We need a tracked robotic pool cleaner for homeowners with in-ground pools up to 15 m long. They want to drop it in, let it scrub and filter the floor, walls and waterline in a two-hour cycle, and have nothing to do afterwards but empty the dirt at the poolside, without tools. We expect to sell 60,000 a year. At the shop price we have in mind, parts and assembly must stay under about 150 euros, not counting the power supply and its cable.

It runs off our existing poolside supply: 29 V DC, 180 W, through an 18 m floating cable 12 mm thick. It works down to 5 m, so the electrics must be IP68 at that depth, in water from 6 to 35 °C. People will leave it lying in the sun, so count on 60 °C there. I want 15 m³/h through the filter, everything down to 0.15 mm caught, and room for at least 4 litres of leaves and sand. While it's closed up, no finger (take 12 mm) may reach a pump blade.

Keep it within 500 mm long, 450 wide and 320 high so it fits a car boot and a shelf, and under 8.5 kg dry, because one person carries it. They'll also heave it out of the pool by its handle while it's still full of water, so the handle has to take 250 N straight up. How you drive it, steer it and build it is up to you.

# The design

**What the pool asks for**

I take a large pool as 15 by 7 m and 1.5 m deep, which is about 170 m² with its walls. A brush 258 mm wide at 14 m/min sweeps 3.6 m²/min, so one perfect pass takes 47 minutes. Two hours leave room for an untidy path. The load cases are 5 m of water on the electrics (0.05 N/mm²), 250 N on the handle, and a wall climb.

**Where the dirt goes**

A filter bag under the belly is cheap, but the owner has to turn a dripping robot over to reach it. I prefer a basket that lifts out from above. Stacking it over the motors fails on height: the motor unit ends at z = 140, the basket needs 190 and the lid with its duct about 55, which makes 385 mm against 320. So the sealed motor box lies across the front and the basket stands behind it, over a 170 x 25 mm intake slot.

The basket holds about 4.6 litres, or 4.3 with its inlet sleeve standing open. The fabric sleeve falls shut when the flow stops and keeps the dirt in. Four panels of 0.1 mm mesh form the filter, and the basket's floor swings open for emptying.

**One pump that also steers**

Water passes outward through the mesh and into an axial pump at x = -88. The duty is 0.00417 m³/s x 9,000 Pa = 38 W. The motor gives 0.25 N m at 2,800 rpm, or 73 W, so pump and ducts together must reach 51%. The impeller is 62 mm across in a ring with about 1 mm of tip gap.

Two traction motors would steer precisely, but they add a second gearmotor, shaft seal, bridge and set of leads. The cost target decides against that. A second pump with fixed side outlets would also work, but its 0.8 kg motor costs more than a small actuator. I use one traction motor for both tracks and turn the pump's jet instead. A cup with one window sits above the impeller and swings 105° each way. It sends the water through a duct in the lid to the rear outlet, or to one side.

The rear grille has about 2,300 mm² open, so the jet leaves at 1.8 m/s and presses the robot down with up to 7.5 N. A side throat has 1,290 mm², less the webs of its grille. At full flow it would push with at least 13 N, some 70 mm ahead of the middle of the tracks, which gives 0.9 N m. The flow will drop through the smaller opening. Both tracks run at one speed, so skidding them round on the spot takes about 1 N m (0.8 x 6 N x 205 mm of mean lever). The push also exceeds their grip of 5 N, so the robot will slide sideways as it turns. How well it turns has to be tested.

**Traction from one shaft**

The gearmotor gives 0.8 N m at 140 rpm. A 16-tooth pinion in a 64-tooth ring gear inside the left front wheel makes that 3.2 N m at 35 rpm, and the track runs at about 14 m/min. The same ring turns a 20-tooth pinion on the front brush, 3.2 times as fast as the wheel, so the brush scrubs instead of rolling. Brush and rear roller carry the torque to the right side.

If scrubbing drags with 10 N at 42 mm, it takes 1.3 N m at the wheel. That leaves 1.9 N m, or 29 N at the track. Climbing needs about 6 N for the weight in water and 3 N for drag. At the 2 A cut-off the pinion's teeth carry 133 N, which is about 15 MPa at the root over 20 mm of face.

The pinion has its own two bushes, so the motor shaft carries torque only. The front wheels with their ring gears are acetal, and the pinions, side frames and rear wheels are PBT with 30% glass. The front wheels turn straight on stubs of the side frames, and the rest of the running gear in plain acetal bushes with play for sand. The TPU tracks are moulded 7.5 mm short and stretched on, which saves a tensioner.

**Keeping 5 m of water out**

Separate housings for three motors and a board would each need a cover and cable seals. One PBT-GF30 box holds them all. At 5 m the water presses on its cover with 0.049 x 102 x 254 = 1,270 N, which closes the joint. Sixteen screws hold the cover on a 3.5 mm O-ring squeezed by 0.8 mm, and ribs stiffen it. Three twin-lip seals pass the shafts.

The pump motor loses some 25 W, so its face lies on a turned stainless flange that the pumped water washes. The nozzle's shaft sits loosely on its motor's flat and can follow when the cover bends. Everything outside the box floods. Flaps in the tub shut while the pump draws and let the water out on lifting.

**The body and how it is made**

At 60,000 a year injection moulding suits nearly every piece, with walls mostly of 2.5 mm, drafted, and rounded inside corners. The tub is ABS. Shell, deck, lid and handle are ASA, because they lie in the sun. The brush cores have one section along their length, so they are extruded PVC, sawn off. The two flaps over the floor drains are die-cut EPDM, the floats moulded foam, and the basket's rivets cold-headed.

Pulling at the grip pries the handle's feet about their rear edge. The front pair of screws then sees 250 x 59 / (2 x 27) = 273 N each. Ribs under the deck lead this into tabs that hook under the shell's rim.

**Cable and assembly**

The cable enters through a grommet in the deck, is bent between the teeth of a clamp on the box cover, and ends in a keyed plug under a gland nut. A pull on it stops at the clamp. Inside the box, five different plugs keep the leads from being swapped. The motors draw 4, 1 and 0.3 A at 24 V, or 127 W together.

The motor unit is closed and fitted with pump, manifold and nozzle on the bench. The tub gets its mesh patches, skirts, flaps and side frames, then the motor unit and the basket. Shell and lid follow as one group, and then the deck, which slides in with the lid open. Rollers, wheels, tracks and snap-on side covers come last. Brush mats hook on in place, and with the deck off one reaches the cable and the pump.

**Check against the brief**

- Size: met, about 440 x 405 x 287 mm against 500 x 450 x 320.
- Dry mass: met, 7.5 kg of the 8.5 allowed.
- Supply: met, 127 W of 180 W at rated load.
- Room for dirt: met, at least 4.3 litres where 4 are asked.
- Emptying without tools: met. Lid, basket and the basket's floor open by hand.
- Everything down to 0.15 mm caught: missed in the strict sense. The mesh is 0.1 mm, and glued patches of it cover the eight weep holes in the tub's floor, whose 3 mm would let grit past. Gaps of up to 0.4 mm round the basket still do. Before release these gaps and those in the body's joints need soft seals, whose load on the lid's latch has to be worked out.
- Fingers: met while closed. The gaps round the pump's intake are about 8 mm at most. The rear outlet's cells are 11.5 mm and those at the sides up to 11.9 mm, which is tight, but even these lie more than 100 mm from the blades. With the lid open the duct's mouth is exposed, about 60 mm from the blades, and no switch stops the pump. Eight bars moulded into that mouth, with gaps of 7.5 mm at most, keep fingers out. The owner must still switch off first.
- IP68 at 5 m: to be tested. It covers the motor unit and its plug only. The pump's seal has to be a type rated for 0.05 N/mm² at 2,800 rpm, which plain lip seals usually aren't.
- Flow of 15 m³/h: to be tested. 51% is a lot for a small axial pump, so the impeller's blades and the ducts' losses have to be worked out first. I estimate that the bars in the duct's mouth take 350 Pa, or 4% of the duty's 9,000.
- Handle, 250 N: to be tested. With both halves sharing and the ends held, I expect about 20 MPa in the grip.
- Two-hour cycle, walls and waterline: missed on the walls and at the waterline as drawn. The two hours are to be tested, together with the steering. I estimate 6.9 litres displaced, which leaves 6 N of weight against 7.5 N of jet. With 3 N of drag the tracks then need a friction of 1.2 before any suction helps, so grip alone won't carry it up. Before release nearly 0.5 litres more foam must take off 4 N. The amount has to be found by weighing the robot under water, since 3% more volume than I estimate would float it. The place has to be worked out too: low down, as in the brush cores, the foam would help the robot to tip over, and high up there is little room left. The climb then needs (2 + 3) / 7.5 = 0.67, below the 0.8 I assume for skidding, but a tenth less flow or 0.1 litres of sand (1 N in water) uses up the difference, so the controller takes the walls before the floor, and the climb stays doubtful. Turning takes 0.8 x 2 N x 205 mm = 0.33 N m, or 4.7 N of side jet at 70 mm, so the controller then slows the pump in turns: the full jet would tip the lighter robot more easily, and even 4.7 N will push it sideways.
- 6 to 35 °C in water and 60 °C in the sun: to be tested, with the PVC cores first. If they creep, they must be extruded in ABS.
- Cost: not costed, so the 150 euros aren't shown. Parts and assembly have to be priced before the moulds are ordered. The single traction motor, the single pump and the shared left and right pieces help to keep the cost down.

The model doesn't have three of the changes needed before release yet: the soft seals, the extra foam and the ribs named below.

Some weak spots stay open. The body's joints are close gaps without gaskets, so a little water bypasses the filter until they are sealed. A clogged filter may draw the deck down by an estimated 2 mm, of the 2.5 above the nozzle shaft, and bow the basket's upper rails by 7 to 10 mm. Both need stiffening ribs, sized for the pump's full suction. A worn, slack track has to be replaced.

design.py (build123d, millimetres) builds the pieces and their assembly, and ends with product, the parts list, where each made piece names the folder of its shop programs. Its other words: bodies: what moves as one, the first standing still; joins: how the copies of a body hold; joints: a tree, each at 0 in the pose drawn; after: joints that move first; holds_by: the pair that keeps a setting, or hand, or load; stops: copies that meet at the end of a range; couples: gears, screws, belts and cables; rolls: how it runs on the floor; springs: their two ends; cables: drawn only; order: each copy with the way it comes from, and how far; show: about six seconds of the product at work; comes_out: pulls right out; along: threaded on before the wire is fixed; digs: goes into the ground; limbs: a latch, tab or flap that bends as part of its piece; yearly: how many are made in a year; spec: the ratings, loads, sizes and flows of such a product; drives: what moves each axis. Part 1 of 4:

FILE: design.py
"""Tracked robotic pool cleaner. The front (handle end) is -x, the floor is z = 0."""
import math
from bisect import bisect
from functools import cache
from itertools import accumulate

from build123d import *


WALL = 2.5
COVE, ROOT_R = WALL / 2, WALL / 4                   # radii of inside corners: between walls, and at the roots of ribs and bosses
DRAFT, FIT_DRAFT, SHUT_DRAFT = 0.7, 0.55, 4         # the last for faces along which the mould's halves shut on each other
BOTH = (-1, 1)
BOSS_D, PILOT, CLEAR = 8.4, 3.3, 4.6                # for 4.2 thread-forming screws
SMALL_BOSS_D, SMALL_PILOT, SMALL_CLEAR = 7, 2.8, 3.9   # for 3.5 thread-forming screws

# Running gear: axes as (x, z), widths as distances from the middle plane
FRONT, REAR = (-151, 69), (179, 41)
WHEELBASE = math.dist(FRONT, REAR)
TILT = math.degrees(math.atan2(REAR[1] - FRONT[1], REAR[0] - FRONT[0]))
TRACK_Y, TRACK_W = 163, 38
TREADS, TREAD_H, BELT_T = 48, 2.5, 3
COG_H, COG_W = 4, 31                                # inner teeth of the track
FRONT_COGS, REAR_COGS = 40, 23
BELT_IN = TREAD_H + BELT_T
TRACK_SHORT, WHEEL_PROUD = 2, 0.55                  # the track is moulded 7.5 short, by its runs and its bends, and pulls 19 N as fitted
FRAME_Y, FRAME_T, FRAME_IN = 157, 3, 7              # side frame: inner face, plate, edge inside the treads
COVER_Y, COVER_IN = 198.5, 6.2
COVER_PEGS = [(90, 30), (90, -30), (240, 19), (240, -19)]   # along and across the line of the axles
PEG_D, PEG_L, PEG_SEAT_Y = 9, 10, 192
AXLE_D, AXLE_END_Y, WEB_Y = 20, 189.4, 184
JOURNAL_D, BUSH_D, BUSH_L, BUSH_FLANGE, BUSH_BRIM, BUSH_KEY = 18, 23, 8, 1.5, 1.8, 2
SMALL_JOURNAL_D, SMALL_BUSH_D = 16.5, 21            # the inner bearings of rear wheels and drive pinion
REAR_BOSS_Y = 184                                   # puts the rear wheel's outer bush under the middle of the track
HEX_AF, HEX_L = 14, 18
MODULE, BACKLASH = 1.5, 0.3
RING_TEETH, DRIVE_TEETH, BRUSH_TEETH = 64, 16, 20
TOOTH_HAUNCH = 0.45                                 # eases the ring's teeth into the wheel's web
DRIVE_ANGLE, BRUSH_ANGLE = 40, -122                 # where the pinions stand in the ring gear


def in_ring(teeth, angle):
    reach = MODULE * (RING_TEETH - teeth) / 2
    return FRONT[0] + reach * math.cos(math.radians(angle)), FRONT[1] + reach * math.sin(math.radians(angle))


DRIVE, BRUSH = in_ring(DRIVE_TEETH, DRIVE_ANGLE), in_ring(BRUSH_TEETH, BRUSH_ANGLE)
CORE_D, CORE_WALL, PLUG_FLANGE = 44, 2, 2.5
GROOVE_X, GROOVE_W, MAT_T = 18.8, 14, 2.2           # floor and width of the core's two grooves, where the mats' tabs lie
FRONT_BRUSH = dict(half=129, radius=42, fins=8, slits=(6.8, 13.6, 9))     # fins on each mat; first slit, pitch and count from the middle
REAR_BRUSH = dict(half=146, radius=41, fins=6, slits=(8, 27.2, 5))
MAT_HOOKS, HOOK_ANGLE, FIN_SPAN = (20.5, 75.5, 102.5), 12.5, (6, 150)

# Chassis tub
FLOOR_Z = 15
TUB_Y, TUB_FRONT, TUB_REAR, TUB_TOP = 152, -183, 165, 200
TUB_PROFILE = [(-200, 210), (-200, 92), (-146, 80.8), (-122.5, 52), (-119, FLOOR_Z), (133, FLOOR_Z), (134, 52), (151, 76), (180, 93), (180, 210)]
TUB_CORNERS = (3, 3, -3, -3, 6, 6, -3, -3, 3, 3)    # radii of the profile, hollow ones negative
TUB_EDGE = [(-240, 151), (30, 151), (100, 178), (150, 190), (240, 190)]
NOSE_EDGE = [(84, 124), (118, 131), (136, 138), (149, 151), (200, 151)]     # in (y, z): across the nose the edge dips, where the shell leans over it
RIM_GAP = 0.15                                      # between the tub's flange and the shell
RIB_PITCH, RIB_Z = 8.5, 64
INLET_X, INLET_L, INLET_W, INLET_TOP = 46, 170, 25, 40
GUIDE_YS, GUIDE_LEDGE = (-68, -23, 23, 68), 6       # ribs along the basket's long sides, and their step under its floor
SKIRT_XS, SKIRT_YS, SKIRT_HALF = (1, 87), (-114, -38, 38, 114), 37
SKIRT_PEGS, SKIRT_PEG_D = [(-1.5, y) for y in (-29, 0, 29)], 4
SIDE_SKIRT_AT, SIDE_SKIRT_TURN = (44, 116), -9
GRID_X, GRID_Y, GRID_PITCH, GRID_ROWS, GRID_HOLE = 15.2, 146.5, (7.2, 6.5), 9, 4.8
WEEP_HOLES, SPRUE_X, FOOT_NOTCH_X = [(10.5, 108), (21.5, 108), (98.5, 92), (109.5, 92)], -22, -36
WEEP_MESH, WEEP_MESH_AT = (20, 8), [(16, 108), (104, 92)]      # each patch covers two weep holes
DRAIN_AT, DRAIN_Z, DRAIN_SCREW, DRAIN_STUD, FLAP_T = (44, 135), 30, 48, (22, 8), 1.5
DOOR_X, DOOR_HALF, DOOR_TOP, DOOR_PEGS, DOOR_PEG_Z = 127, 90, 54, (-66, -22, 22, 66), 47
FRAME_SCREWS, FRAME_SEAT_Y = [(-118, 68), (-30, 30), (-5, 78), (70, 48)], 162
FRAME_CUP_ROOM = (0.3, 0.9, 0.9, 1.2)
SHELL_SCREWS = [(-143, 145, 151), (-143, -145, 151), (181, 45, 190), (181, -45, 190)]

# Shell: half outlines from the nose to the tail at five heights
SHELL_WALL = 2.8
SHELL_ROWS = {
    90: [(-200, 0), (-197, 53), (-191, 108), (-183, 153), (-160, 171), (-101, 176), (-30, 177), (40, 178), (113, 176), (182, 160), (210, 114), (218, 55), (219, 0)],
    135: [(-188, 0), (-185, 51), (-180, 104), (-172, 149), (-150, 167), (-96, 172), (-30, 174), (38, 174), (109, 171), (174, 155), (201, 110), (208, 53), (209, 0)],
    180: [(-175, 0), (-172, 48), (-166, 98), (-157, 139), (-135, 159), (-89, 166), (-30, 168), (36, 167), (104, 162), (163, 147), (189, 104), (196, 50), (197, 0)],
    225: [(-160, 0), (-158, 46), (-151, 92), (-140, 126), (-119, 146), (-81, 153), (-30, 155), (33, 152), (97, 147), (149, 133), (174, 96), (181, 47), (182, 0)],
    270: [(-145, 0), (-143, 44), (-136, 86), (-124, 113), (-105, 127), (-74, 133), (-30, 134), (29, 131), (89, 127), (135, 116), (158, 87), (165, 44), (167, 0)]}
RIM = [(-230, 221.5), (30, 253), (230, 264)]
HEM = [(-175, 128), (-165, 141), (-145, 146), (-120, 142), (-84, 134), (-55, 127), (-25, 124), (0, 127), (36, 137), (90, 155), (150, 171), (190, 178), (230, 183)]
APRON_Z, RIM_R = 98, 3
REBATE, REBATE_IN, REBATE_X = 1.2, 2.2, (-47.5, 147)    # the lid's skirt lies in a rebate of the rim: depth, reach and ends
OPENING = [(-152, 0), (-150, 46), (-143, 90), (-132, 121), (-116, 135), (-92, 140), (-53, 140), (28, 135), (96, 126), (127, 115), (148, 95), (158, 62), (162, 0)]
BEZEL = [(-87, 225), (-81, 177), (-5, 200), (-11, 235)]
THROAT = [(-79, 220), (-75, 186), (-35, 198), (-36, 225)]
BEZEL_BARBS, BARB_GAP = [(-50, 149.6, 228.6, 1), (-55, 163, 186.2, -1)], 3.9
GRILLE_IN, CELL, CELL_WEB = 12, 11.5, 1.5
SPIGOT_Y = 139                                      # the bezel's inner end, just clear of the manifold
WINDOW_Z, WINDOW_L, WINDOW_W = 137, 66, 9
WINDOW_PAD = (-174.5, 165.5)                        # face and height of the pad for its sprue

# Lid and deck: x, then the crown's height at each of TOP_YS. The spine's profile cuts its peak off, which leaves the two creases.
TOP_YS = (0, 25, 50, 75, 100, 125, 150)
TOP_ROWS = [(-140, 281, 279, 273, 264, 253, 242, 229), (-105, 287, 285, 278, 268.5, 258, 247, 234), (-70, 289, 285, 274.5, 267, 259.5, 250.5, 239),
            (-35, 291, 285, 273.5, 267.5, 261, 253, 243), (0, 292, 285.5, 274.5, 269, 263, 256, 247), (35, 291, 285, 275, 270, 264.5, 258.5, 251),
            (70, 290, 283.5, 274, 269.5, 265.5, 260.5, 254.5), (105, 300, 290, 274.5, 268, 265, 261.5, 257), (140, 303, 291, 272, 265.5, 264, 262, 259), (180, 288, 279, 266, 263, 262.5, 262, 260)]
SPINE = [(-145, 270), (-112, 276.5), (-80, 281), (5, 284.5), (90, 280), (103, 281.5)]
BAND_X, BAND_H, BAND_FALL, EDGE_R = -80, 1.8, 15, 2      # the deck's raised band: its crease, its height and the fall of its back; the rounded edge of lid and deck
CREST, OUTLET_SLOPE = (114, 287), 18                # top edge and fall of the rear outlet's face
OUTLET_X, OUTLET_L, OUTLET_W = 140, 43, 70
SEAM = [(-52, 150), (-59, 72), (-62, 61), (-80, 45), (-85.5, 44)]
GAP, RIM_PLAY, DECK_PLAY = 0.8, 0.5, 0.2
TAB_Y, TAB_Z = 62, 245
HINGE, HINGE_D, LID_OPEN = (162.5, 258), 5, 102
HEEL, HEEL_Z = (167.5, 173), 221                    # front, back and foot of the heel that stops the open lid
WELL_Z = 239
DECK_SCREW, DECK_SEAT_Z = (-42, 122), 241
DECK_TABS = [(-152, 0, 0, 0), (-144.2, 84, 0.9, 11.5), (-144.2, -84, 0.9, -11.5)]   # x and y on the opening's edge, rise and turn
DECK_RESTS = [(-151, -33, 233, -4), (-148, 60, 233.5, 8)]     # ribs of the shell under the deck's skirt: x, y and z on the opening's edge, and turn
DECK_RESTS += [(x, s * y, z, s * turn) for x, y, z, turn in ((-139, 106, 235, 18), (-124, 130, 236.5, 50), (-94, 140, 240.5, 86)) for s in BOTH]
DECK_DROP, REST_T, REST_REACH = 3.2, 1.8, 4         # the skirt's foot under the rim; thickness of the ribs and their reach into the opening
LEDGE = [(50, 268), (100, 255), (134, 243.5)]       # the lid's seat on the deck, in (y, z)
DECK_TAB_HALF, DECK_RIB_Z = 15, 229.5
CABLE_AT, CABLE_D, GROMMET_D, CABLE_SLOT = (-134, -57), 12, 19, 12.6
LATCH_PIVOT, LATCH_HALF, LATCH_FRONT, LATCH_REAR = (-89.5, 273.3), 43, -104, -86.52
CATCH, HOOK_HALF, HOOK_BITE = (-90.7, 258), 6, 2.2  # front edge and underside of the deck's catch
LATCH_SPRING_X, LATCH_SEAT_Z, LATCH_SPRING_L, LATCH_STOP_Z, HINGE_PIN = -75.5, 256, 17, 277.5, (3, 12)
POCKET, POCKET_Z = [(-135, 44), (-76.5, 44), (-76.5, 14), (-67.4, 7.5)], 252      # half plan and floor of the deck's pocket round the latch
PANEL, PANEL_Z, DUCT_Y = [(-28, -116), (126, -116), (126, 116), (-28, 116)], 230.1, 38
JOINT, JOINT_LEAN, JOINT_GAP = (-31, 230), 12, 0.4  # the lid's duct shuts on the manifold's hood along a leaning face
HOOD_TOP, PORT_R = 272.5, 16
PORT_BARS = [8.5 * (k - 3.5) for k in range(8)]     # across the hood's mouth, with gaps of 7.5 at most
PANEL_SCREWS = [(x, s * y, z) for x, y, z in ((0, 60, 270.8), (100, 85, 265.8)) for s in BOTH]     # z: where the boss meets the lid
HANDLE_HALF = [(0, 149, 177, 260, 284, 3.5, 271), (30, 147, 175, 259, 283, 3.5, 270), (58, 141, 169, 255, 280, 3.5, 267), (79, 124, 161, 245, 275, 3.5, 260),
               (100, 104, 151, 229, 266, 3, 250), (114, 104, 141, 226, 256, 3, 243.5), (132, 106, 128, 226, 246, 3, 242)]
HANDLE_ROWS = [(-r[0], *r[1:]) for r in HANDLE_HALF[:0:-1]] + HANDLE_HALF
HANDLE_ENDS = dict(start=(12, "dome"), end=(12, "dome"))
FOOT_SCREWS = [(100, 131), (112, 113)]              # across, forward
FOOT_HOLES = [(-forward, s * side) for side, forward in FOOT_SCREWS for s in BOTH]
GRIP_SCREW, GRIP_SEAT_Z, GRIP_VENT = (32, 161), 266.5, (42, 167)

# Basket
BASKET_X, BASKET_Y, BASKET_LOW, BASKET_TOP, BASKET_LEAN = 68, 106, INLET_TOP + WALL, 230, 1.5
SHOULDER_Z, SHOULDER_W = 212, 7.5
BAIL_Z, BAIL_T, BAIL_BAR, BAIL_PIN_D, RIVET_GRIP = 217.5, 4, 5, 4, 7.5
RIVET_SHOULDER_D, RIVET_SHOULDER_L = 5, 4.8         # the bail turns on the rivet's shoulder, which stands on the cage's wall
RIVET_BORE, RIVET_ROLL_D, RIVET_ROLL_H = 3, 6, 0.7  # the rivet's hollow end and its rolled rim
BAIL_X, BAIL_HOLE = BASKET_X + 0.4, RIVET_SHOULDER_D + 0.3
FILTER_Z, FILTER_H, MESH_T = 130, 146, 0.3
LONG_FILTER, SHORT_FILTER = (82, 86, 4), (46, 50, 3)    # half widths below and above, and panes across
FLOOR_HINGE, CHIMNEY_TOP = (67.5, 45), 66
LIP_PLAY, LIP_T, LIP_H, LIP_LEAD = 0.3, 2, 4, 0.8   # the floor's lip goes round the cage's foot, which the water presses against it
LIP_OUT, LIP_CLASP_HALF = LIP_PLAY + LIP_T, 18      # its reach beyond the cage; half its gap at the clasp
SLEEVE, SLEEVE_Z, SLEEVE_H, SLEEVE_T = (15, 87.5, 6), 52, 70, 0.5   # half sizes and corner radius inside

# Motor unit and pump
BOX_WALL, BOX_Y, BOX_TOP, BOX_FLANGE, LID_T = 3, 127, 136, 10.5, 4
BOX_LOW, BOX_PROFILE = 22, [(-200, 150), (-200, 143), (-113.5, 52.5), (-112.5, 0), (0, 0), (0, 150)]
BOX_X, BOX_STEP = (-146, -44), (87, 118)            # beyond the board the floor steps up: less air, and trim against the gearmotor
BOX_R, SCREW_OUT = 10, 6.5
BOX_SCREWS = [(x, y) for x in (BOX_X[0] - SCREW_OUT, BOX_X[1] + SCREW_OUT) for y in range(-92, 93, 46)] + [(sum(BOX_X) / 2, s * (BOX_Y + SCREW_OUT)) for s in BOTH]
BOX_SCREWS += [(x + t * ((BOX_R + SCREW_OUT) / math.sqrt(2) - BOX_R), s * (BOX_Y + (BOX_R + SCREW_OUT) / math.sqrt(2) - BOX_R)) for x, t in zip(BOX_X, BOTH) for s in BOTH]
CORD, CORD_OUT, CORD_GROOVE = 3.5, 1.15, (4.7, 2.7)     # O-ring 219 x 3.5: its middle from the box's wall; width and depth of its groove
COVER_RIBS, COVER_RIB_H = (-80, -34, 57, 80), 9
BOX_EARS, REAR_EARS, REAR_EAR_Z = [(-163, 112), (-163, -112)], [(-62, 159), (-62, -159)], TUB_EDGE[0][1]
DECK_Z = BOX_TOP + LID_T
PUMP_X, PUMP_D, PUMP_L, PUMP_PCD = -88, 57, 74, 40
FLANGE_D, FLANGE_T, SPIGOT_D, PILOT_D = 59, 2.5, 48, 12.1    # the steel flange that leads the pump motor's heat into the water
FLANGE_RING, RING_GROOVE = (52, 2), (2.8, 1.5)      # O-ring 52 x 2; width and depth of its groove
SHAFT_D, SHAFT_FLAT, SEAL_D, SEAL_L = 8, 3, 19, 7   # twin-lip shaft seal 8 x 19 x 7
GEARMOTOR_D, GEARMOTOR_L, GEARMOTOR_Y, GEARMOTOR_OFFSET, GEARMOTOR_PCD = 42, 85, -122.7, 7, 33
GEARMOTOR_HOLES = (30, 120, -60)
GEARMOTOR_AT = tuple(at + GEARMOTOR_OFFSET * way(math.radians(GEARMOTOR_HOLES[0])) for at, way in zip(DRIVE, (math.cos, math.sin)))
NECK_D, NECK_Y, SADDLE_Y = 26.4, 141, 134           # the box's neck holds the drive's seal and inner bush, and lies in a saddle of the tub
DRIVE_SHAFT_Y, DRIVE_FLAT_L = 149, 14
BOARD_AT, BOARD_SIZE, BOARD_HOLES = (-79, -8, 35), (56, 176, 1.6), [(x, y) for x in (-23, 23) for y in (-82, 0, 82)]
NOZZLE_TEETH, SERVO_ANGLE, SERVO_D, SERVO_L, SERVO_PCD = 32, 135, 37, 48, 32
GEAR_Z, GEAR_W, STUB_TOP = 226, 6, 230
STEM_D, COUPLING_Z, COUPLING_L = 16, 149, 12        # the nozzle's shaft sits loosely on its motor's flat
STEM_TOP = WELL_Z - WALL - 2.5                      # its head stays clear of the deck when a full filter draws that down
SERVO_AT = (PUMP_X + MODULE * NOZZLE_TEETH * math.cos(math.radians(SERVO_ANGLE)), MODULE * NOZZLE_TEETH * math.sin(math.radians(SERVO_ANGLE)))
IMPELLER_D, IMPELLER_Z, IMPELLER_H, BLADES, BLADE_SPAN, BLADE_RISE = 62, 156, 21, 3, 80, 15
SHROUD_Z, DUCT_Z, DUCT_TOP, DRUM_R = 158.5, 180, 223, 36.3
GUARD_FINS, GUARD_Z, GUARD_R = 24, 148, 37.5
ARM = [(-109.5, 10), (-109.5, 40), (-82, 136), (-34, 136), (-71, 34), (-71, 10)]
RISER, RISER_RAMP = [(-75, 17), (-64, 31), (-57, 44), (-33.5, 44)], (-50, 50)      # half plan; where its floor starts to rise, and how steeply
MOUTH_ANGLE, NOZZLE_SWING = 52, 105
LEGS, LEG_Z = [(x, s * y) for x, y in ((-88, 50), (-68, 104)) for s in BOTH], 152
MANIFOLD_SCREWS = [(-131.5, 0)] + [(x, s * y) for x, y in ((-100, 102), (-51.5, 66)) for s in BOTH]
CLAMP_AT, CLAMP_Z, CLAMP_SPAN, CLAMP_T, CLAMP_BITE, CLAMP_PITCH = (-137, -28), 158.5, 10.5, 4, 1.5, 6
SOCKET_AT, SOCKET_D, SOCKET_TOP, SOCKET_THREAD, PLUG_D = (-128, 100), 24, 158, 7.5, 16     # M24 x 1.5 for the gland nut
NUT_SHOULDER, PLUG_SEAL, PLUG_SQUEEZE = 12.5, 6.2, 1
SOCKET_SEAT, STUD_D, STUD_L = 146, 16, 15           # M16 x 1.5 in the cover
SACHET_AT, SACHET = (-79, -50), (24, 11)
FLOAT_AT, FLOAT_H, FLOAT_POST = (-126, -102), 60, 24
LID_FLOAT_AT, LID_FLOAT = (50, 77), (42, 34, 34, 20)    # half length, half width, height inside and outside


# Drafted features. Each has its stated size at its root z0 and narrows toward z1; a negative draft widens it.

def lean(z0, z1, draft=DRAFT):
    return abs(z1 - z0) * math.tan(math.radians(draft))


def polar(r, angle):
    return r * math.cos(math.radians(angle)), r * math.sin(math.radians(angle))


def post(x, y, z0, z1, d, draft=DRAFT):
    base = Plane((x, y, z0), z_dir=(0, 0, math.copysign(1, z1 - z0)))
    return Solid.make_cone(d / 2, d / 2 - lean(z0, z1, draft), abs(z1 - z0), base) if draft else Solid.make_cylinder(d / 2, abs(z1 - z0), base)


def inset(points, by):
    """The polygon with every side moved inward."""
    area = sum(a[0] * b[1] - a[1] * b[0] for a, b in zip(points, points[1:] + points[:1]))
    moved = []
    for a, b, c in zip(points[-1:] + points, points, points[1:] + points[:1]):
        u, v = (Vector(*b) - Vector(*a)).normalized(), (Vector(*c) - Vector(*b)).normalized()
        step = Vector(-u.Y - v.Y, u.X + v.X) * (math.copysign(1, area) * by / (1 + u.dot(v)))
        moved.append((b[0] + step.X, b[1] + step.Y))
    return moved


def outline(points, z=0, r=0):
    """A closed polygon at height z with its corners rounded, all alike or each by its own radius."""
    if not r:
        return Wire.make_polygon([(*p, z) for p in points])
    corners = []
    for a, b, c, r in zip(points[-1:] + points, points, points[1:] + points[:1], r if isinstance(r, list) else [r] * len(points)):
        a, b, c = Vector(*a, z), Vector(*b, z), Vector(*c, z)
        u, v = (a - b).normalized(), (c - b).normalized()
        half = math.acos(u.dot(v)) / 2
        corners.append((b + u * (r / math.tan(half)), b + (u + v).normalized() * (r / math.sin(half) - r), b + v * (r / math.tan(half))))
    return Wire([e for p, q in zip(corners, corners[1:] + corners[:1]) for e in (Edge.make_three_point_arc(*p), Edge.make_line(p[2], q[0]))])


def both_halves(half):
    return half + [(x, -y) for x, y in half[::-1]]


def both_sides(parts):
    return [*parts, *(part.mirror(Plane.XZ) for part in parts)]


def ruled(*wires):
    return Solid.make_loft(list(wires), ruled=True)


def prism(points, z0, z1, r=0, draft=DRAFT):
    if not draft:
        return Solid.extrude(Face(outline(points, z0, r)), (0, 0, z1 - z0))
    by = lean(z0, z1, draft)
    return ruled(outline(points, z0, r), outline(inset(points, by), z1, r and max(r - by, 0.3)))


def block(x0, x1, y0, y1, z0, z1, r=0, draft=DRAFT):
    return prism([(x0, y0), (x1, y0), (x1, y1), (x0, y1)], z0, z1, r, draft)


def box(x0, x1, y0, y1, z0, z1):
    return Solid.make_box(abs(x1 - x0), abs(y1 - y0), abs(z1 - z0), Plane((min(x0, x1), min(y0, y1), min(z0, z1))))


def across(points, y0=-250, y1=250, r=0, draft=0):
    """A profile in (x, z), drawn out along y."""
    return Plane.XZ * prism(points, -y0, -y1, r, draft)


def pin_y(x, z, y0, y1, d, draft=0):
    return Plane.XZ * post(x, z, -y0, -y1, d, draft)


def pin_x(y, z, x0, x1, d, draft=0):
    return Plane.YZ * post(y, z, x0, x1, d, draft)


def turned(points):
    """A profile in (r, z), revolved about z."""
    return Solid.revolve(Face(Wire.make_polygon([(r, 0, z) for r, z in points])), 360, Axis.Z)


def cut(*tools):
    add(list(tools), mode=Mode.SUBTRACT)


def corners(shape, hollow=True, where=None):
    """The edges along which two faces meet in a sharp inside corner, or in an outside one; where picks them by their middles."""
    sides = {}
    for face in shape.faces():
        for edge in face.edges():
            sides.setdefault(edge, []).append((face.normal_at(edge @ 0.5), edge % 0.5))
    sharp = lambda a, way, b, _: a.get_angle(b) > 35 and (a.cross(b).dot(way) < 0) == hollow
    return [edge for edge, pair in sides.items() if len(pair) == 2 and sharp(*pair[0], *pair[1]) and (not where or where(edge @ 0.5))]


def blunt(shape, r=COVE, where=None):
    """With its outside corners rounded: cut from a piece, it leaves round inside ones."""
    return shape.solid().fillet(r, corners(shape, False, where))


def coved(shape, r=COVE, where=None):
    """With its inside corners rounded."""
    return shape.solid().fillet(r, corners(shape, True, where))


def hexagon(af, x=0, y=0, turn=0):
    return [(x + p[0], y + p[1]) for p in (polar(af / math.sqrt(3), turn + 60 * k) for k in range(6))]


def honeycomb(x, y, columns, rows, cell, turn=0):
    """Outlines of the cells round (x, y)."""
    pitch, cells = cell + CELL_WEB, []
    for i in range(-columns, columns + 1):
        for j in range(-rows, rows + 1):
            centre = Vector(i * pitch * math.sqrt(3) / 2, (j + i % 2 / 2) * pitch).rotate(Axis.Z, turn)
            cells.append(hexagon(cell, x + centre.X, y + centre.Y, turn))
    return cells


def flatted(d, flat, z0, z1, draft=0):
    """A round with one flat, toward +x."""
    return post(0, 0, z0, z1, d, draft) & block(-d, flat, -d, d, z0, z1, 0, draft)


def gear(teeth, z0, z1, tip=1.0, root=1.25, backlash=BACKLASH / 2, bevel=0):
    """Involute teeth of 20 degrees, one of them on +x; their ends at z1 may be bevelled."""
    pitch = MODULE * teeth / 2
    base = pitch * math.cos(math.radians(20))
    involute = lambda r: math.tan(a := math.acos(min(base / r, 1))) - a
    wires = []
    taper = lean(z0, z1, 0.6)
    for z, less in ((z0, 0), (z1 - bevel, taper), (z1, taper + bevel))[:3 if bevel else 2]:
        high, low = pitch + tip * MODULE - less, pitch - root * MODULE - less
        half = lambda r: math.degrees((math.pi * MODULE / 2 - backlash - 2.1 * less) / (2 * pitch) + involute(pitch) - involute(r))
        start = base if base > pitch - root * MODULE + 0.6 else low
        edges = []
        for k in range(teeth):
            at = lambda r, s, k=k: Vector(*polar(r, 360 * k / teeth + s * half(r)), z)
            flank = (start, (start + high) / 2, high)
            edges += [Edge.make_line(at(low, -1), at(start, -1))] if start > low else []
            edges += [Edge.make_three_point_arc(*(at(r, -1) for r in flank)), Edge.make_line(at(high, -1), at(high, 1)), Edge.make_three_point_arc(*(at(r, 1) for r in flank[::-1]))]
            edges += [Edge.make_line(at(start, 1), at(low, 1))] if start > low else []
            edges.append(Edge.make_line(at(low, 1), at(low, -1, k + 1)))
        wires.append(Wire(edges))
    return ruled(*wires)


def smooth(half, z, by=0):
    """A closed curve through a half outline and its mirror image, moved inward: nose, two sides and tail."""
    points = half + [(x, -y) for x, y in half[-2:0:-1]]
    points = [Vector(*p, z) for p in (inset(points, by) if by else points)]
    steps = [0, *accumulate(math.dist(a, b) for a, b in zip(OPENING, OPENING[1:]))]
    steps += [2 * steps[-1] - s for s in steps[-2::-1]]
    whole = Edge.make_spline(points, periodic=True, parameters=steps)
    ways = [Vector(whole.geom_adaptor().DN(s, 1)) for s in steps[:-1]]
    spans = [[k % 24 for k in range(a, b + 1)] for a, b in ((3, 9), (9, 15), (15, 21), (21, 27))]
    lengths = [b - a for a, b in zip(steps, steps[1:])]
    return Wire([Edge.make_spline([points[k] for k in span], [ways[span[0]], ways[span[-1]]], parameters=[0, *accumulate(lengths[k] for k in span[:-1])], scale=False) for span in spans])


def arcs(points):
    return [Edge.make_three_point_arc(*points[k:k + 3]) for k in range(0, len(points) - 1, 2)]


def below(curve, drop=0, tail=()):
    """All that lies under a chain of arcs in (x, z), and under straight lines through tail."""
    points = [Vector(x, -250, z - drop) for x, z in curve]
    corners = [points[-1], *(Vector(x, -250, z - drop) for x, z in tail)]
    corners += [Vector(corners[-1].X, -250, 0), Vector(points[0].X, -250, 0), points[0]]
    return Solid.extrude(Face(Wire([*arcs(points), *(Edge.make_line(a, b) for a, b in zip(corners, corners[1:]))])), (0, 500, 0))


def section(x, y0, y1, z0, z1, n, mid, slope, side):
    """The outline across X at x: y0 to y1 wide at height mid, z0 to z1 high. n: 2 an ellipse, 3 full, 6 nearly square; (above, below) if they differ. Both halves tilt in from mid by slope, the draft."""
    y, half, edges = (y0 + y1) / 2, (y1 - y0) / 2, []
    for high, power in zip((z1 - mid, z0 - mid), n if isinstance(n, tuple) else (n, n)):
        if abs(high) < 1e-6:
            edges.append(Edge.make_line((x, y1, mid), (x, y0, mid)))
            continue
        tilt = min(slope * abs(high), 0.6 * half)
        turns = [k * math.pi / 400 for k in range(401)]
        rise = [abs(math.sin(t)) ** (2 / power) if 0 < k < 400 else 0 for k, t in enumerate(turns)]
        fine = [Vector(x, y + (half - tilt * r) * math.copysign(abs(math.cos(t)) ** (2 / power), math.cos(t)), mid + high * r) for t, r in zip(turns, rise)]
        run = [0, *accumulate((b - a).length for a, b in zip(fine, fine[1:]))]
        spots = [(bisect(run, s := run[-1] * k / 12) - 1, s) for k in range(1, 12)]
        points = [fine[0], *(fine[i] + (fine[i + 1] - fine[i]) * ((s - run[i]) / (run[i + 1] - run[i])) for i, s in spots), fine[-1]]
        ways = [Vector(0, -tilt, way * high).normalized() * (run[-1] / 12) for way in (1, -1)]
        edges.append(Edge.make_spline(points, ways, parameters=list(range(13)), scale=False))
    return Wire([edges[side < 0], Edge.make_line((x, y0, mid), (x, y1, mid))] if side else edges)


def rounded(s, depth, how):
    """Rows that close the end s over depth: a "dome", a barrel about "y" or "z" (which narrows at its tip, for draft), or "flat" with an edge of that radius."""
    x, y0, y1, z0, z1, n, mid = s
    y, out = (y0 + y1) / 2, []
    for f in (0.12, 0.2, 0.3, 0.4, 0.5, 0.6, 0.7, 0.8, 0.87, 0.93, 0.97, 0.99, 1):
        fy, fz = {"dome": (f, f), "y": (1, f), "z": (f, 1 - (1 - f) ** 4 * 1.3), "flat": (1, 1)}[how]
        edge = abs(depth) * (1 - f) * (how == "flat")
        out.append((x + depth * (1 - math.sqrt(1 - f * f)), y + (y0 - y) * fy + edge, y + (y1 - y) * fy - edge, mid + (z0 - mid) * fz + edge, mid + (z1 - mid) * fz - edge, n, mid))
    return out


def even(rows):
    """Rows at even steps, on curves that pass through the given ones and never overshoot them: a loft through uneven sections bulges."""
    flat = [(*r[:5], *(r[5] if isinstance(r[5], tuple) else (r[5], r[5])), r[6]) for r in rows]
    steps = [math.hypot(b[0] - a[0], max(abs(v - u) for u, v in zip(a[1:5], b[1:5]))) for a, b in zip(flat, flat[1:])]
    rates = [[(v - u) / h for u, v in zip(a, b)] for a, b, h in zip(flat, flat[1:], steps)]
    slopes = [rates[0], *([2 * p * q / (p + q) if p * q > 0 else 0 for p, q in zip(a, b)] for a, b in zip(rates, rates[1:])), rates[-1]]
    out, count = [], min(max(round(sum(steps) / 15), 20), 40)
    for i in range(count):
        s, k = i * sum(steps) / (count - 1), 0
        while k < len(steps) - 1 and s > steps[k]:
            s, k = s - steps[k], k + 1
        t, h = s / steps[k], steps[k]
        r = [(1 + 2 * t) * (1 - t) ** 2 * a + t * (1 - t) ** 2 * h * p + t * t * (3 - 2 * t) * b + t * t * (t - 1) * h * q for a, b, p, q in zip(flat[k], flat[k + 1], slopes[k], slopes[k + 1])]
        out.append((*r[:5], (r[5], r[6]), r[7]))
    return out


def laid(rows, wall, start, end, past):
    rows = [(*r[:5], r[5] if len(r) > 5 else 2.5, r[6] if len(r) > 6 else (r[3] + r[4]) / 2) for r in rows]
    if wall:
        slope = lambda k, i: (rows[min(k + 1, len(rows) - 1)][i] - rows[max(k - 1, 0)][i]) / (rows[min(k + 1, len(rows) - 1)][0] - rows[max(k - 1, 0)][0])
        rows = [(r[0], *(r[i] + wall * math.hypot(1, slope(k, i)) * (1 if i % 2 else -1) for i in range(1, 5)), *r[5:]) for k, r in enumerate(rows)]
    for way, how in ((1, start), (-1, end)):
        first, rest = (rows[0], rows[1:]) if way > 0 else (rows[-1], rows[-2::-1])
        first = (first[0] + way * (wall if how else -past * bool(wall)), *first[1:])
        rows = ((rounded(first, way * max(how[0] - wall, 1), how[1]) if how else [first]) + rest)[::way]
    return even(rows)


def body(rows, wall=0.0, start=None, end=None, side=0, past=1.0, draft=1.5, at=Plane.XY):
    """A smooth solid along X through rows (x, y0, y1, z0, z1, n, mid); n and mid may be left off; mid = z0 (a flat bottom) is for solid bodies with square or dome ends only.
    start, end: (depth, "dome", "y", "z" or "flat") closes that end inside the first or last x, round or with an edge radius, and the next row lies further in than depth; None cuts it square and leaves it open.
    With wall: the room inside, which runs past an open end. side: 1 or -1 gives only what lies above or below mid; a room then reaches 1 past it, so that a half shell is the one less the other. at: where X, Y and Z lie."""
    rows = [(*r[:6], r[6] - side * bool(wall)) for r in laid(rows, wall, start, end, past)]
    near = [(rows[max(k - 1, 0)], rows[min(k + 1, len(rows) - 1)]) for k in range(len(rows))]
    steep = [min(math.hypot(1, max(abs(b[1] - a[1]), abs(b[2] - a[2])) / (b[0] - a[0])), 4) for a, b in near]
    return Solid.make_loft([at * section(*r, math.tan(math.radians(draft)) * s, side) for r, s in zip(rows, steep)])


# The skin, from which shell, deck and lid are cut

@cache
def hull(by=0):
    return Solid.make_loft([smooth(half, z, by * 1.04) for z, half in SHELL_ROWS.items()])


@cache
def opening(by=0):
    return ruled(smooth(OPENING, 222, by), smooth(OPENING, 302, by + lean(222, 302)))


@cache
def crown(drop=0):
    ys = [-y for y in TOP_YS[:0:-1]] + list(TOP_YS)
    return Solid.extrude(Face.make_surface_from_array_of_points([[(x, y, z - drop) for y, z in zip(ys, zs[:0:-1] + zs)] for x, *zs in TOP_ROWS], tol=0.15, min_deg=3, max_deg=3), (0, 0, -110))


def spine(drop=0):
    return below(SPINE + [CREST], drop, [(190, CREST[1] - (190 - CREST[0]) * math.tan(math.radians(OUTLET_SLOPE)))])


@cache
def top(drop=0):
    """All that lies under the crown of lid and deck: a flat spine between hollow flanks, and the hump of the rear outlet."""
    return crown(drop) & spine(drop)


def deck_top(drop=0):
    """The same with the band across the deck."""
    back = crown(drop - BAND_H).rotate(Axis((BAND_X, 0, 262), (0, 1, 0)), BAND_FALL)
    return (crown(drop - BAND_H) & back).fuse(crown(drop)) & spine(drop)


def outlet_face(drop=0):
    return Pos(CREST[0], 0, CREST[1] - drop) * Rot(0, OUTLET_SLOPE, 0)


def behind_seam(by=0, draft=DRAFT):
    """The lid's side of the seam, moved rearward; the seam leans a little, for draft."""
    return prism(inset(both_halves([(200, 150)] + SEAM), by - lean(279, 310, draft)), 310, 200, 0, draft)


def tab(by=0):
    """The lid's tail, which fills the notch of the shell."""
    wires = []
    low, high = (TAB_Y, TAB_Y - 0.5) if by else (TAB_Y - 0.25, TAB_Y + 0.25)     # its sides thin toward the foot, so that the core forms them
    for z, tail, y in ((TAB_Z - 5 * bool(by), 175 + 1.3 * bool(by), low), (285, 164.5, high)):
        a, b, c, d = (Vector(x, s * (y - by), z) for x, s in ((148 - 8 * bool(by), -1), (tail - by - 4, -1), (tail - by - 4, 1), (148 - 8 * bool(by), 1)))
        wires.append(Wire([Edge.make_line(a, b), Edge.make_three_point_arc(b, (tail - by, 0, z), c), Edge.make_line(c, d), Edge.make_line(d, a)]))
    return ruled(*wires)


def step(by=0):
    """All that lies behind the deck's step, which falls to the well under the handle."""
    low = [(-20, 150), (-102.5, 150), (-102.5, 92), (-121, 62), (-124, 0)]
    high = [(-20, 150), (-100.5, 150), (-100.5, 92), (-100, 62), (-99.5, 0)]
    return ruled(*(outline([(x + by * (x < -20), s * y) for s, half in ((1, rows), (-1, rows[-2::-1])) for x, y in half], z) for rows, z in ((low, WELL_Z - 4), (high, 288))))


def pocket(by=0):
    """Gives a finger room under the latch, and shuts it off from the pump's suction."""
    return prism(inset(both_halves(POCKET), -by), POCKET_Z - by, 300, 0, -DRAFT)


@cache
def deck_body(by=0):
    """The deck's bulk, or with a wall's thickness the room under it."""
    return ((deck_top(by) & step(by * 1.1)) - pocket(by)).fuse(box(-170, -95, -147, 147, 205, WELL_Z - by))


def bezel_hole(side, y0=140, y1=215):
    return across(inset(BEZEL, 1.2), side * y0, side * y1, 7.8)


def window_slot(x0, x1, by=0):
    return Plane.YZ * block(-WINDOW_W / 2 + by, WINDOW_W / 2 - by, WINDOW_Z - WINDOW_L / 2 + by, WINDOW_Z + WINDOW_L / 2 - by, x0, x1, WINDOW_W / 2 - 0.3 - by, 0)


def hem():
    """What is cut from the foot of the shell: wheel arches, the rising tail and the apron's corners."""
    apron = [(-250, 0), (-174, 0), (-174, HEM[0][1]), (-177, APRON_Z), (-250, APRON_Z)]
    corners = [Plane.YZ * prism([(s * 118, APRON_Z - 2), (s * 134, APRON_Z + 5), (s * 146, APRON_Z + 18), (s * 153, 134), (s * 200, 134), (s * 200, APRON_Z - 2)], -250, -165, 0, 0) for s in BOTH]
    return [below(HEM), across(apron), *corners]


def tail_seat():
    """The sill under the lid's tail, hollowed about the hinge so that the tail swings close past it."""
    x, z = HINGE
    ends = [Vector(x, s * (TAB_Y + 1), z - 15.9) for s in BOTH]
    swept = Wire([Edge.make_three_point_arc(ends[0], (x, 0, z - 18.4), ends[1]), *Wire.make_polygon([ends[1], (x, TAB_Y + 1, z), (x, -TAB_Y - 1, z), ends[0]], close=False).edges()])
    return box(168, 200, -TAB_Y - 1, TAB_Y + 1, TAB_Z - 5, TAB_Z - 0.3) - Solid.revolve(Face(swept), 90, Axis((x, 0, z), (0, -1, 0)))


def notch():
    return block(115, 200, -TAB_Y - 0.6, TAB_Y + 0.6, TAB_Z - 2.5, 275, 0, -DRAFT) - tail_seat()


def cheek_profile():
    """Reaches forward under the lid to where the heel stands when the lid is open."""
    near, far = (Vector(*HINGE) + (Vector(HEEL[0], z) - Vector(*HINGE)).rotate(Axis.Z, -LID_OPEN) for z in (PANEL_Z + 0.8, HEEL_Z))
    return [(169, 260.5), (157.5, 260.5), (150, 261.4), (134, 263.6), (far.X + 0.1, 264.3), (far.X, far.Y), (near.X, near.Y), (138.2, 247), (150, 236), (165, 231.8), (180, 231.8)]


def cheek(side):
    # carries the hinge pin and stops the open lid
    return across(cheek_profile(), side * 50, side * 80) & block(110, 190, side * (TAB_Y + 0.3), side * (TAB_Y + 5), 266, 230) & hull(1.2)


def rest_places():
    return [Pos(x, y, z) * Rot(0, 0, -turn) for x, y, z, turn in DECK_RESTS]


def deck_rests():
    """Gussets under the rim, on which the deck's skirt slides home and stands."""
    gusset = block(-20, REST_REACH, -REST_T / 2, REST_T / 2, -2, -30, 0, FIT_DRAFT) & across([(-20, 0), (12, 0), (-20, -32)])
    over_rests = opening(-RIM_PLAY) - below(RIM, DECK_DROP)
    return [((place * gusset) & hull(1.2)) - over_rests for place in rest_places()]


def make_shell():
    lug_z = DECK_SEAT_Z - WALL
    with BuildPart() as shell:
        add(hull() & below(RIM))
        fillet(shell.faces().sort_by(Axis.Z)[-1].edges(), RIM_R)
        cut(hem()[0])
        cut(hull(SHELL_WALL) & below(RIM, SHELL_WALL))
        cut(*hem()[1:])
        # roots of the lugs for the deck
        x, y = DECK_SCREW
        gusset = [(139, lug_z - WALL), (139, 244.2), (144.6, 244.2), (149, lug_z - WALL)]
        root = box(x - 5.5, x + 5.5, 136, 140.2, lug_z - WALL, 244.2).fuse(*(Plane.YZ * prism(gusset, x + s * 3.7, x + s * 5.5, 0, 0) for s in BOTH))
        add([root, root.mirror(Plane.XZ)])
        rim = box(-200, 200, -200, 200, 228, 270)
        cut(opening(REBATE_IN) & rim, (opening(-RIM_PLAY) & rim) - (below(RIM, REBATE) & box(*REBATE_X, -200, 200, 200, 270)))
        cut(*(bezel_hole(s) for s in BOTH), window_slot(-210, -172))
        add([cheek(s) for s in BOTH])
        cut(notch())
        fillet(corners(shell.part, where=lambda p: p.X > HINGE[0] and TAB_Y + 4 < abs(p.Y) < TAB_Y + 6 and p.Z > 240), COVE)
        lug = box(x - 5.5, x + 5.5, y - 5, 139.5, lug_z - WALL, lug_z).fuse(post(x, y, lug_z - 1, lug_z - 12, SMALL_BOSS_D)) - post(x, y, lug_z, lug_z - 12, SMALL_PILOT + 0.1, FIT_DRAFT)
        # bosses for the tub
        bosses = [(post(x, y, z, z + 70, BOSS_D - 0.8, -FIT_DRAFT) - post(x, y, z, z + (26 if x < 0 else 28.5), PILOT + 0.2, FIT_DRAFT)) & hull(1.2) for x, y, z in SHELL_SCREWS]
        add([lug, lug.mirror(Plane.XZ), *bosses, *deck_rests(), *(pin_y(*HINGE, s * (TAB_Y + 2), s * (TAB_Y - 8), HINGE_D) for s in BOTH)])
    return shell.part


def bezel_plane(depth, slope=0.29):
    """Shears a flat figure in (x, z) on to a plane that lies this far under the bezel's mouth."""
    return Matrix([[1, 0, 0, 0], [0, slope, 1, depth - 225], [0, 1, 0, 0], [0, 0, 0, 1]])


def bezel_funnel(by=0):
    """From outside the shell through the mouth and the grille to the end of the spigot."""
    knee = THROAT[:2] + [(x + 1.6 * by, z + rise * by) for (x, z), rise in zip(THROAT[2:], (0.55, 0.1))]
    rows = ((BEZEL, 1.9, 7, (-3,)), (BEZEL, 2, 7, (1,)), (knee, 0, 4, (GRILLE_IN,)), (THROAT, 0.15 + 0.1 * by, 4, (GRILLE_IN + 5.5,)),
            (THROAT, 0.35 * by - 0.1, 4, (225 - SPIGOT_Y + (not by), 0)))
    return ruled(*(outline(inset(points, more - by), 0, r + by).transform_geometry(bezel_plane(*plane)) for points, more, r, plane in rows))


def bezel_barbs():
    # wedges along the hole's edge that snap behind the shell's wall
    wedge = lambda x, y, z, s, dx: Wire.make_polygon([(x + dx * (1 - 0.01 * deep), deep - y, z + rise * s) for deep, rise in ((0, -4.5), (0, 0.85), (1.8, 0.85), (5.5, -4.5))])
    return [ruled(*(wedge(x, y, z + dx * slope, s, dx) for dx in (-4, 4))) for (x, y, z, s), slope in zip(BEZEL_BARBS, (0.13, 0.3))]


@cache
def make_bezel():
    with BuildPart() as bezel:
        add((across(BEZEL, -185, -140, 9) & hull(-2)) - hull(-0.03))
        x, y, z, _ = BEZEL_BARBS[0]
        cut(box(x - 4, x + 4, -y - BARB_GAP, -y, z - 3, z + 10))
        add([bezel_funnel(2) & hull(-1), *bezel_barbs()])
        cut(bezel_funnel())
        grille = ruled(*(outline(inset(THROAT, -0.9), 0, 5).transform_geometry(bezel_plane(GRILLE_IN + d)) for d in (0.5, 6)))
        add(grille.cut(*(Plane.XZ * prism(cell, 166, 138, 0, FIT_DRAFT) for cell in honeycomb(-63, 207, 2, 2, CELL + 0.5, 8))))
    return bezel.part


def make_bezel_right():
    with BuildPart() as bezel:
        add(mirror(make_bezel(), Plane.XZ, mode=Mode.PRIVATE))
    return bezel.part


def make_window():
    with BuildPart() as window:
        add(window_slot(-210, -165, 0.05) & hull(-0.6))
        cut(hull(2.3))
        add(pin_x(0, WINDOW_PAD[1], -178.3, WINDOW_PAD[0], 4, DRAFT))
    return window.part


def skirt_edges(part, by=0):
    """The edges of lid or deck that lie along the shell's opening."""
    wall = opening(by).faces().filter_by(GeomType.PLANE, reverse=True)
    return [e for e in part.edges() if min(face.distance_to(e @ 0.5) for face in wall) < 0.01]


def deck_ledge():
    """The ledge under the lid's front edge, with the seat of a screw; on the +y side."""
    x, y = DECK_SCREW
    plate = Plane.YZ * prism(LEDGE + [(v, z - WALL) for v, z in LEDGE[::-1]], -84, -35, 0, 0)
    riser = (Plane.YZ * prism([(v, z - WALL) for v, z in LEDGE] + [(134, 290), (50, 290)], -84, -35, 0, 0) - behind_seam(0.15 - GAP / 2)) & behind_seam(-GAP / 2 - WALL) & top(0.6)
    seat = post(x, y, DECK_SEAT_Z - WALL, 260, 12.5, -DRAFT) & Plane.YZ * prism([(v, z - 1) for v, z in LEDGE] + [(134, 230), (50, 230)], -84, -30, 0, 0)
    return coved((plate & behind_seam(-GAP / 2 - 1)).fuse(riser, seat), ROOT_R).cut(post(x, y, DECK_SEAT_Z, 270, 8, -DRAFT), post(x, y, DECK_SEAT_Z + 1, 230, SMALL_CLEAR, 0))


def deck_tabs():
    return [Pos(x, y, rise) * Rot(0, 0, -turn) for x, y, rise, turn in DECK_TABS]


def gear_relief():
    """Lets the deck's skirt pass over the nozzle's gear as its tabs slide in."""
    return block(-161, -139, SERVO_AT[1] - 17, SERVO_AT[1] + 17, 220, GEAR_Z + GEAR_W + 0.2, 0, SHUT_DRAFT)


def catch_window():
    """Lets the mould reach under the catch, and shut on leaning faces before it."""
    (x, z), foot = CATCH, POCKET_Z - WALL - 0.5
    wider = lean(foot, z, SHUT_DRAFT)
    return block(x - 0.2 - wider, x + 5 + wider, -HOOK_HALF - 0.9 - wider, HOOK_HALF + 0.9 + wider, foot, z, 0, SHUT_DRAFT)

def handle_roots():
    """Bosses and ribs that carry the handle's pull to the deck's tabs and step; on the +y side."""
    (near, front), (far, rear) = FOOT_SCREWS
    ribs = [block(-150, -86, y - 1.3, y + 1.3, 262, DECK_RIB_Z) for y in (near, far)] + [block(-x - 1.1, -x + 1.1, y, 145, WELL_Z, DECK_RIB_Z) for x, y in ((front, 72), (rear, near))]
    room = deck_body(WALL / 2) & opening(1.3) & across([(-160, 220), (-103, 220), (-86, 262), (-160, 262)])
    return [rib & room for rib in ribs] + [post(-x, y, WELL_Z - 1, DECK_RIB_Z, 10.4) for y, x in FOOT_SCREWS]


def deck_room(skin):
    """What is hollowed from under the deck; it leaves round corners along the walls and the handle's roots."""
    room = blunt(deck_body(WALL) & opening(skin + WALL), where=lambda p: p.Z > WELL_Z - 3 and (p.X < -75 or p.X < -25 and abs(p.Y) > 100))
    roots, (side, forward) = handle_roots(), FOOT_SCREWS[1]
    at_roots = lambda p: abs(p.Y) > 60 and p.X < -85 and p.Z > DECK_RIB_Z + 1
    room = blunt(room.cut(*both_sides(roots[:2])), ROOT_R, at_roots)
    return blunt(room.cut(*both_sides(roots[2:])), ROOT_R, lambda p: at_roots(p) and (abs(p.Y) < side or p.X > -forward - 7))


def make_deck():
    (x, y), (catch_x, catch_z), skin = CABLE_AT, CATCH, DECK_PLAY - RIM_PLAY
    with BuildPart() as deck:
        add(coved(deck_body(), where=lambda p: p.Z > POCKET_Z - 1) & opening(skin) - below(RIM, DECK_DROP))
        cut(behind_seam(-GAP / 2) - (pocket(WALL + 0.1) & top(WALL + 0.2)))
        foot = below(RIM, 3)
        edge = [e for e in skirt_edges(deck.part, skin) if abs((e % 0.5).Z) < 0.6 and not foot.is_inside(e @ 0.5)]
        add(coved(deck.solid().fillet(EDGE_R, edge), where=lambda p: abs(p.Z - WELL_Z) < 0.01), mode=Mode.REPLACE)
        cut(deck_room(skin))
        add(both_sides([deck_ledge()]))
        lid_side = behind_seam(-2)
        fillet(corners(deck.part, where=lambda p: p.X > -75 and 55 < abs(p.Y) < 130 and not lid_side.is_inside(p)), ROOT_R)
        # tabs that hook under the shell's rim, the catch for the latch and the roots of the handle
        toe = across([(3.8, 230.2), (0.8, 230.1), (-2.6, 229.65), (-3.1, 228.6), (-3.1, 227.2), (3.7, 227.2)], -DECK_TAB_HALF, DECK_TAB_HALF)
        root = block(-1.5, 4, -DECK_TAB_HALF - 0.2, DECK_TAB_HALF + 0.2, 236.8, 229.9)
        tabs = [part for place in deck_tabs() for part in (place * toe, (place * root) & opening(skin))]
        add([*tabs, *both_sides(handle_roots()), block(catch_x, catch_x + 7.4, -HOOK_HALF - 3.5, HOOK_HALF + 3.5, POCKET_Z, catch_z + WALL)])
        # the cable lies in a slot that is open to the front
        cut(catch_window(), gear_relief(), post(x, y, WELL_Z + 1, 225, GROMMET_D, 0).fuse(box(-160, x, y - CABLE_SLOT / 2, y + CABLE_SLOT / 2, 225, WELL_Z + 1)),
            *(post(u, v, DECK_RIB_Z, WELL_Z, CLEAR + 0.2, FIT_DRAFT) for u, v in FOOT_HOLES))
    return deck.part


def outlet_window(by=0, z0=300, z1=255):
    return block(OUTLET_X - OUTLET_L / 2 + by, OUTLET_X + OUTLET_L / 2 - by, -OUTLET_W / 2 + by, OUTLET_W / 2 - by, z0, z1, 9 - by)


def latch_lugs():
    x, z, r = *LATCH_PIVOT, 3.4
    arm = [(x, z - r), (x + 12, z - r), (x + 12, z + 5.7), (x + 4.5, z + 5.2), (x + 4.5, z + 3), (x, z + 3)]
    return [across(arm, s * 36, s * 40).fuse(pin_y(x, z, s * 36, s * 40, 2 * r)) for s in BOTH]


def spring_room():
    return box(-120, LATCH_SPRING_X + 4.9, -6.5, 6.5, LATCH_SEAT_Z, LATCH_STOP_Z)


def seat_window():
    """Lets the mould reach behind the blade that centres the spring."""
    return box(LATCH_SPRING_X + 2.9, LATCH_SPRING_X + 4.9, -1.5, 1.5, LATCH_SEAT_Z - WALL, LATCH_SEAT_Z + 3)


def spring_seat():
    """A shelf that hangs under the lid's tongue; its roof stops the latch's tail."""
    x, z = LATCH_SPRING_X, LATCH_SEAT_Z
    hanger = (block(x - 9, x + 7.5, -6.3, 6.3, 282, z - 2.4) & top(1)).cut(spring_room(), box(-120, x - 5.5, -7, 7, z - 3, z))
    return hanger.fuse(box(x - 2.9, x + 2.9, -1.5, 1.5, z, z + 3)) - seat_window()


def lid_lip():
    """Runs under the lid's front edge and lies on the deck's ledge; on the +y side."""
    over_ledge = Plane.YZ * prism(LEDGE + [(LEDGE[-1][0], 290), (LEDGE[0][0], 290)], -84, -40, 0, 0)
    return ((over_ledge & behind_seam(GAP / 2)) - behind_seam(3, -DRAFT)) & top(1)


def hinge_slots():
    x, z, r = *HINGE, HINGE_D / 2 + 0.2
    return [across([(x - r - 1.2, 240), (x + r + 0.2, 240), (x + r, z), (x - r, z)], s * 58, s * 63).fuse(pin_y(x, z, s * 58, s * 63, 2 * r)) for s in BOTH]


def outlet_grille():
    """A honeycomb that lies sunk in the outlet's face."""
    sunk = lambda a, b: outlet_face() * box(-20, 80, -60, 60, -a, -b)
    cells = [prism(cell, 290, 258) for cell in honeycomb(OUTLET_X, 0, 2, 3, CELL)]
    comb = (outlet_window(0.3, 258, 290) & sunk(3.5, 9)).cut(*cells)
    frame = (outlet_window(-2.2, 290, 255) & sunk(1.5, 9)) - outlet_window(0.6, 290, 255)
    return frame.fuse(*comb.solids())


def make_lid():
    with BuildPart() as lid:
        slits = [box(154.3, 165, s * (TAB_Y - 1), s * (TAB_Y + 1.2), 250, 310) for s in BOTH]
        add(top() & (opening().cut(below(RIM, REBATE - 0.1), *slits).fuse(tab()) & behind_seam(GAP / 2)))
        skin = crown().faces().sort_by(Axis.Z)[-1]
        fillet([e for e in skirt_edges(lid.part) if skin.distance_to(e @ 0.5) < 0.01], EDGE_R)
        cut(top(WALL) & opening(WALL).fuse(tab(WALL)))
        cut(outlet_window(0, 290, 262), *hinge_slots(), *(box(147, 165, s * (TAB_Y + 0.1), s * 100, 250, 261.6) for s in BOTH))
        lugs = [lug - pin_y(*LATCH_PIVOT, -45, 45, HINGE_PIN[0] - 0.05) for lug in latch_lugs()]
        # lip, spring seat and bosses for the inner panel
        bosses = [post(x, y, PANEL_Z + 14, z, SMALL_BOSS_D - 0.4, -FIT_DRAFT) - post(x, y, PANEL_Z + 14, z, SMALL_PILOT + 0.15, FIT_DRAFT) for x, y, z in PANEL_SCREWS]
        lip = lid_lip()
        add([outlet_grille(), *lugs, spring_seat(), *bosses, lip, lip.mirror(Plane.XZ)])
    return lid.part


def handle_bosses():
    feet = [post(s * x, y, WELL_Z, 280, BOSS_D - 0.6, -FIT_DRAFT) for x, y in FOOT_SCREWS for s in BOTH]
    return feet + [post(s * GRIP_SCREW[0], GRIP_SCREW[1], GRIP_SEAT_Z + WALL, 290, SMALL_BOSS_D - 0.4, -FIT_DRAFT) for s in BOTH]


def make_handle():
    with BuildPart() as handle:
        add(body(HANDLE_ROWS, side=1, **HANDLE_ENDS))
        cut(body(HANDLE_ROWS, WALL, side=1, **HANDLE_ENDS))
        core = body(HANDLE_ROWS, WALL / 2, side=1, **HANDLE_ENDS).fuse(box(-140, 140, 100, 190, 230, 251), box(-50, 50, 155, 175, 260, 278))
        add([boss & core for boss in handle_bosses()])
        cut(*(post(s * x, y, WELL_Z, WELL_Z + depth, PILOT + 0.15, FIT_DRAFT) for (x, y), depth in zip(FOOT_SCREWS, (22, 14)) for s in BOTH))
        cut(*(post(s * GRIP_SCREW[0], GRIP_SCREW[1], GRIP_SEAT_Z + WALL, 280.5, SMALL_PILOT + 0.1, FIT_DRAFT) for s in BOTH))
        # vents let the air out of the grip
        cut(*(post(s * GRIP_VENT[0], GRIP_VENT[1], 275, 290, 3, 0) for s in BOTH))
    return handle.part


def make_handle_cover():
    with BuildPart() as cover:
        add(body(HANDLE_ROWS, side=-1, **HANDLE_ENDS))
        toe, seam = HANDLE_HALF[-1][0] - HANDLE_ENDS["end"][0], HANDLE_HALF[-1][-1]
        cut(body(HANDLE_ROWS, WALL, side=-1, **HANDLE_ENDS) & box(-toe - 2, toe + 2, 90, 190, 200, 300), box(-140, 140, 90, 190, 200, WELL_Z))
        cut(*(box(s * toe, s * 140, 90, 190, seam - 0.05, 250) for s in BOTH))
        x, y = GRIP_SCREW
        add([post(s * x, y, 260.8, GRIP_SEAT_Z + WALL, 12) for s in BOTH])
        cut(*(hole for s in BOTH for hole in (post(s * x, y, 255, GRIP_SEAT_Z, 8), post(s * x, y, 255, 275, SMALL_CLEAR, 0))))
    return cover.part


# Running gear. These pieces lie with z outward, measured from the robot's middle plane or from their own face.

def teardrop(by, z, short=0):
    """The track's outline moved inward, with the front axle at the origin and the rear one on +x; short draws its ends together."""
    big, small = FRONT[1] - by, REAR[1] - by
    a = math.degrees(math.acos((big - small) / (WHEELBASE - short)))
    front = [Vector(*polar(big, t), z) + Vector(short / 2, 0, 0) for t in (a, 180, -a)]
    rear = [Vector(*polar(small, t), z) + Vector(WHEELBASE - short / 2, 0, 0) for t in (-a, 0, a)]
    return Wire([Edge.make_three_point_arc(*front), Edge.make_line(front[2], rear[0]), Edge.make_three_point_arc(*rear), Edge.make_line(rear[2], front[0])])


def loop(by, z):
    """The same at the track's free length."""
    return teardrop(by, z, TRACK_SHORT)


def round_track(count, phase=0):
    """Even steps along the middle of the belt, from its nose on; y points outward."""
    middle = TREAD_H + BELT_T / 2
    line = loop(middle, 0)
    nose = line.param_at_point((middle + TRACK_SHORT / 2 - FRONT[1], 0, 0))
    steps = [(nose + (k + phase) / count) % 1 for k in range(count)]
    way = -1 if line.tangent_at(nose).Y < 0 else 1
    return [Plane(line.position_at(s), x_dir=line.tangent_at(s) * way, z_dir=(0, 0, 1)).location for s in steps]


def make_track():
    # moulded as a teardrop, not as a round loop
    with BuildPart() as track:
        add([ruled(loop(TREAD_H + 0.4, 0), loop(TREAD_H, TRACK_W - 4)), ruled(loop(TREAD_H - 0.6, TRACK_W - 4), loop(TREAD_H - 0.7, TRACK_W))])
        cut(ruled(loop(BELT_IN, -1), loop(BELT_IN - 0.4, TRACK_W + 1)))
        tread = lambda w, h, z: outline([(-w - 1, 0.3), (w + 1, 0.3), (w, h - 0.7), (w - 0.8, h), (0.8 - w, h), (-w, h - 0.7)], z)
        rib = ruled(tread(1.7, 3.6, 0), tread(2.1, 3.95, TRACK_W - 7), tread(3.8, 4, TRACK_W))
        cog = prism([(-2.6, -0.7), (-1.5, -BELT_T / 2 - COG_H), (1.5, -BELT_T / 2 - COG_H), (2.6, -0.7)], 0, COG_W, 0, FIT_DRAFT)
        add([place * rib for place in round_track(TREADS, 0.5)] + [place * cog for place in round_track(2 * TREADS)])
    return track.part


def cover_pegs():
    """With y toward the nearer edge of the cover."""
    return [Pos(x, y) * Rot(0, 0, 180 * (y < 0)) for x, y in COVER_PEGS]


def make_side_cover():
    seat = PEG_SEAT_Y - COVER_Y
    neck, tip = seat - PEG_L, seat - PEG_L - 3
    with BuildPart() as cover:
        add(ruled(teardrop(COVER_IN, 0), teardrop(COVER_IN + 0.1, 3), teardrop(COVER_IN + 1.2, 4.2)))
        cut(ruled(teardrop(COVER_IN + 6, 4.3), teardrop(COVER_IN + 9.5, 2.5)), ruled(teardrop(COVER_IN + 2.4, -0.1), teardrop(COVER_IN + 2.5, 1.6)) - ruled(teardrop(COVER_IN + 8.5, -0.1), teardrop(COVER_IN + 5.5, 1.7)))
        add([part for x, y in COVER_PEGS for part in (post(x, y, 0.5, seat, PEG_D + 2), post(x, y, seat, neck, PEG_D - 0.2, FIT_DRAFT), post(x, y, neck, tip, PEG_D - 0.2 - 2 * lean(neck, seat, FIT_DRAFT), 10))])
        cut(*(post(x, y, tip, 0, PEG_D - 3.2) for x, y in COVER_PEGS))
        # each peg has a tongue whose barb snaps behind its seat, with a steep ramp so that the cover can be prised off
        barb = turned([(3.5, neck + 0.25), (4.85, neck - 0.35), (4.85, neck - 0.8), (4, tip), (3.5, tip)]) & box(-1.45, 1.45, 0, PEG_D, tip, seat)
        for place in cover_pegs():
            add(place * barb)
            cut(*(place * block(s * 1.6, s * 2.6, 0, PEG_D, tip, seat, 0, FIT_DRAFT) for s in BOTH))
    return cover.part


def cog_tip(radius):
    return radius - BELT_IN + 0.3 + WHEEL_PROUD
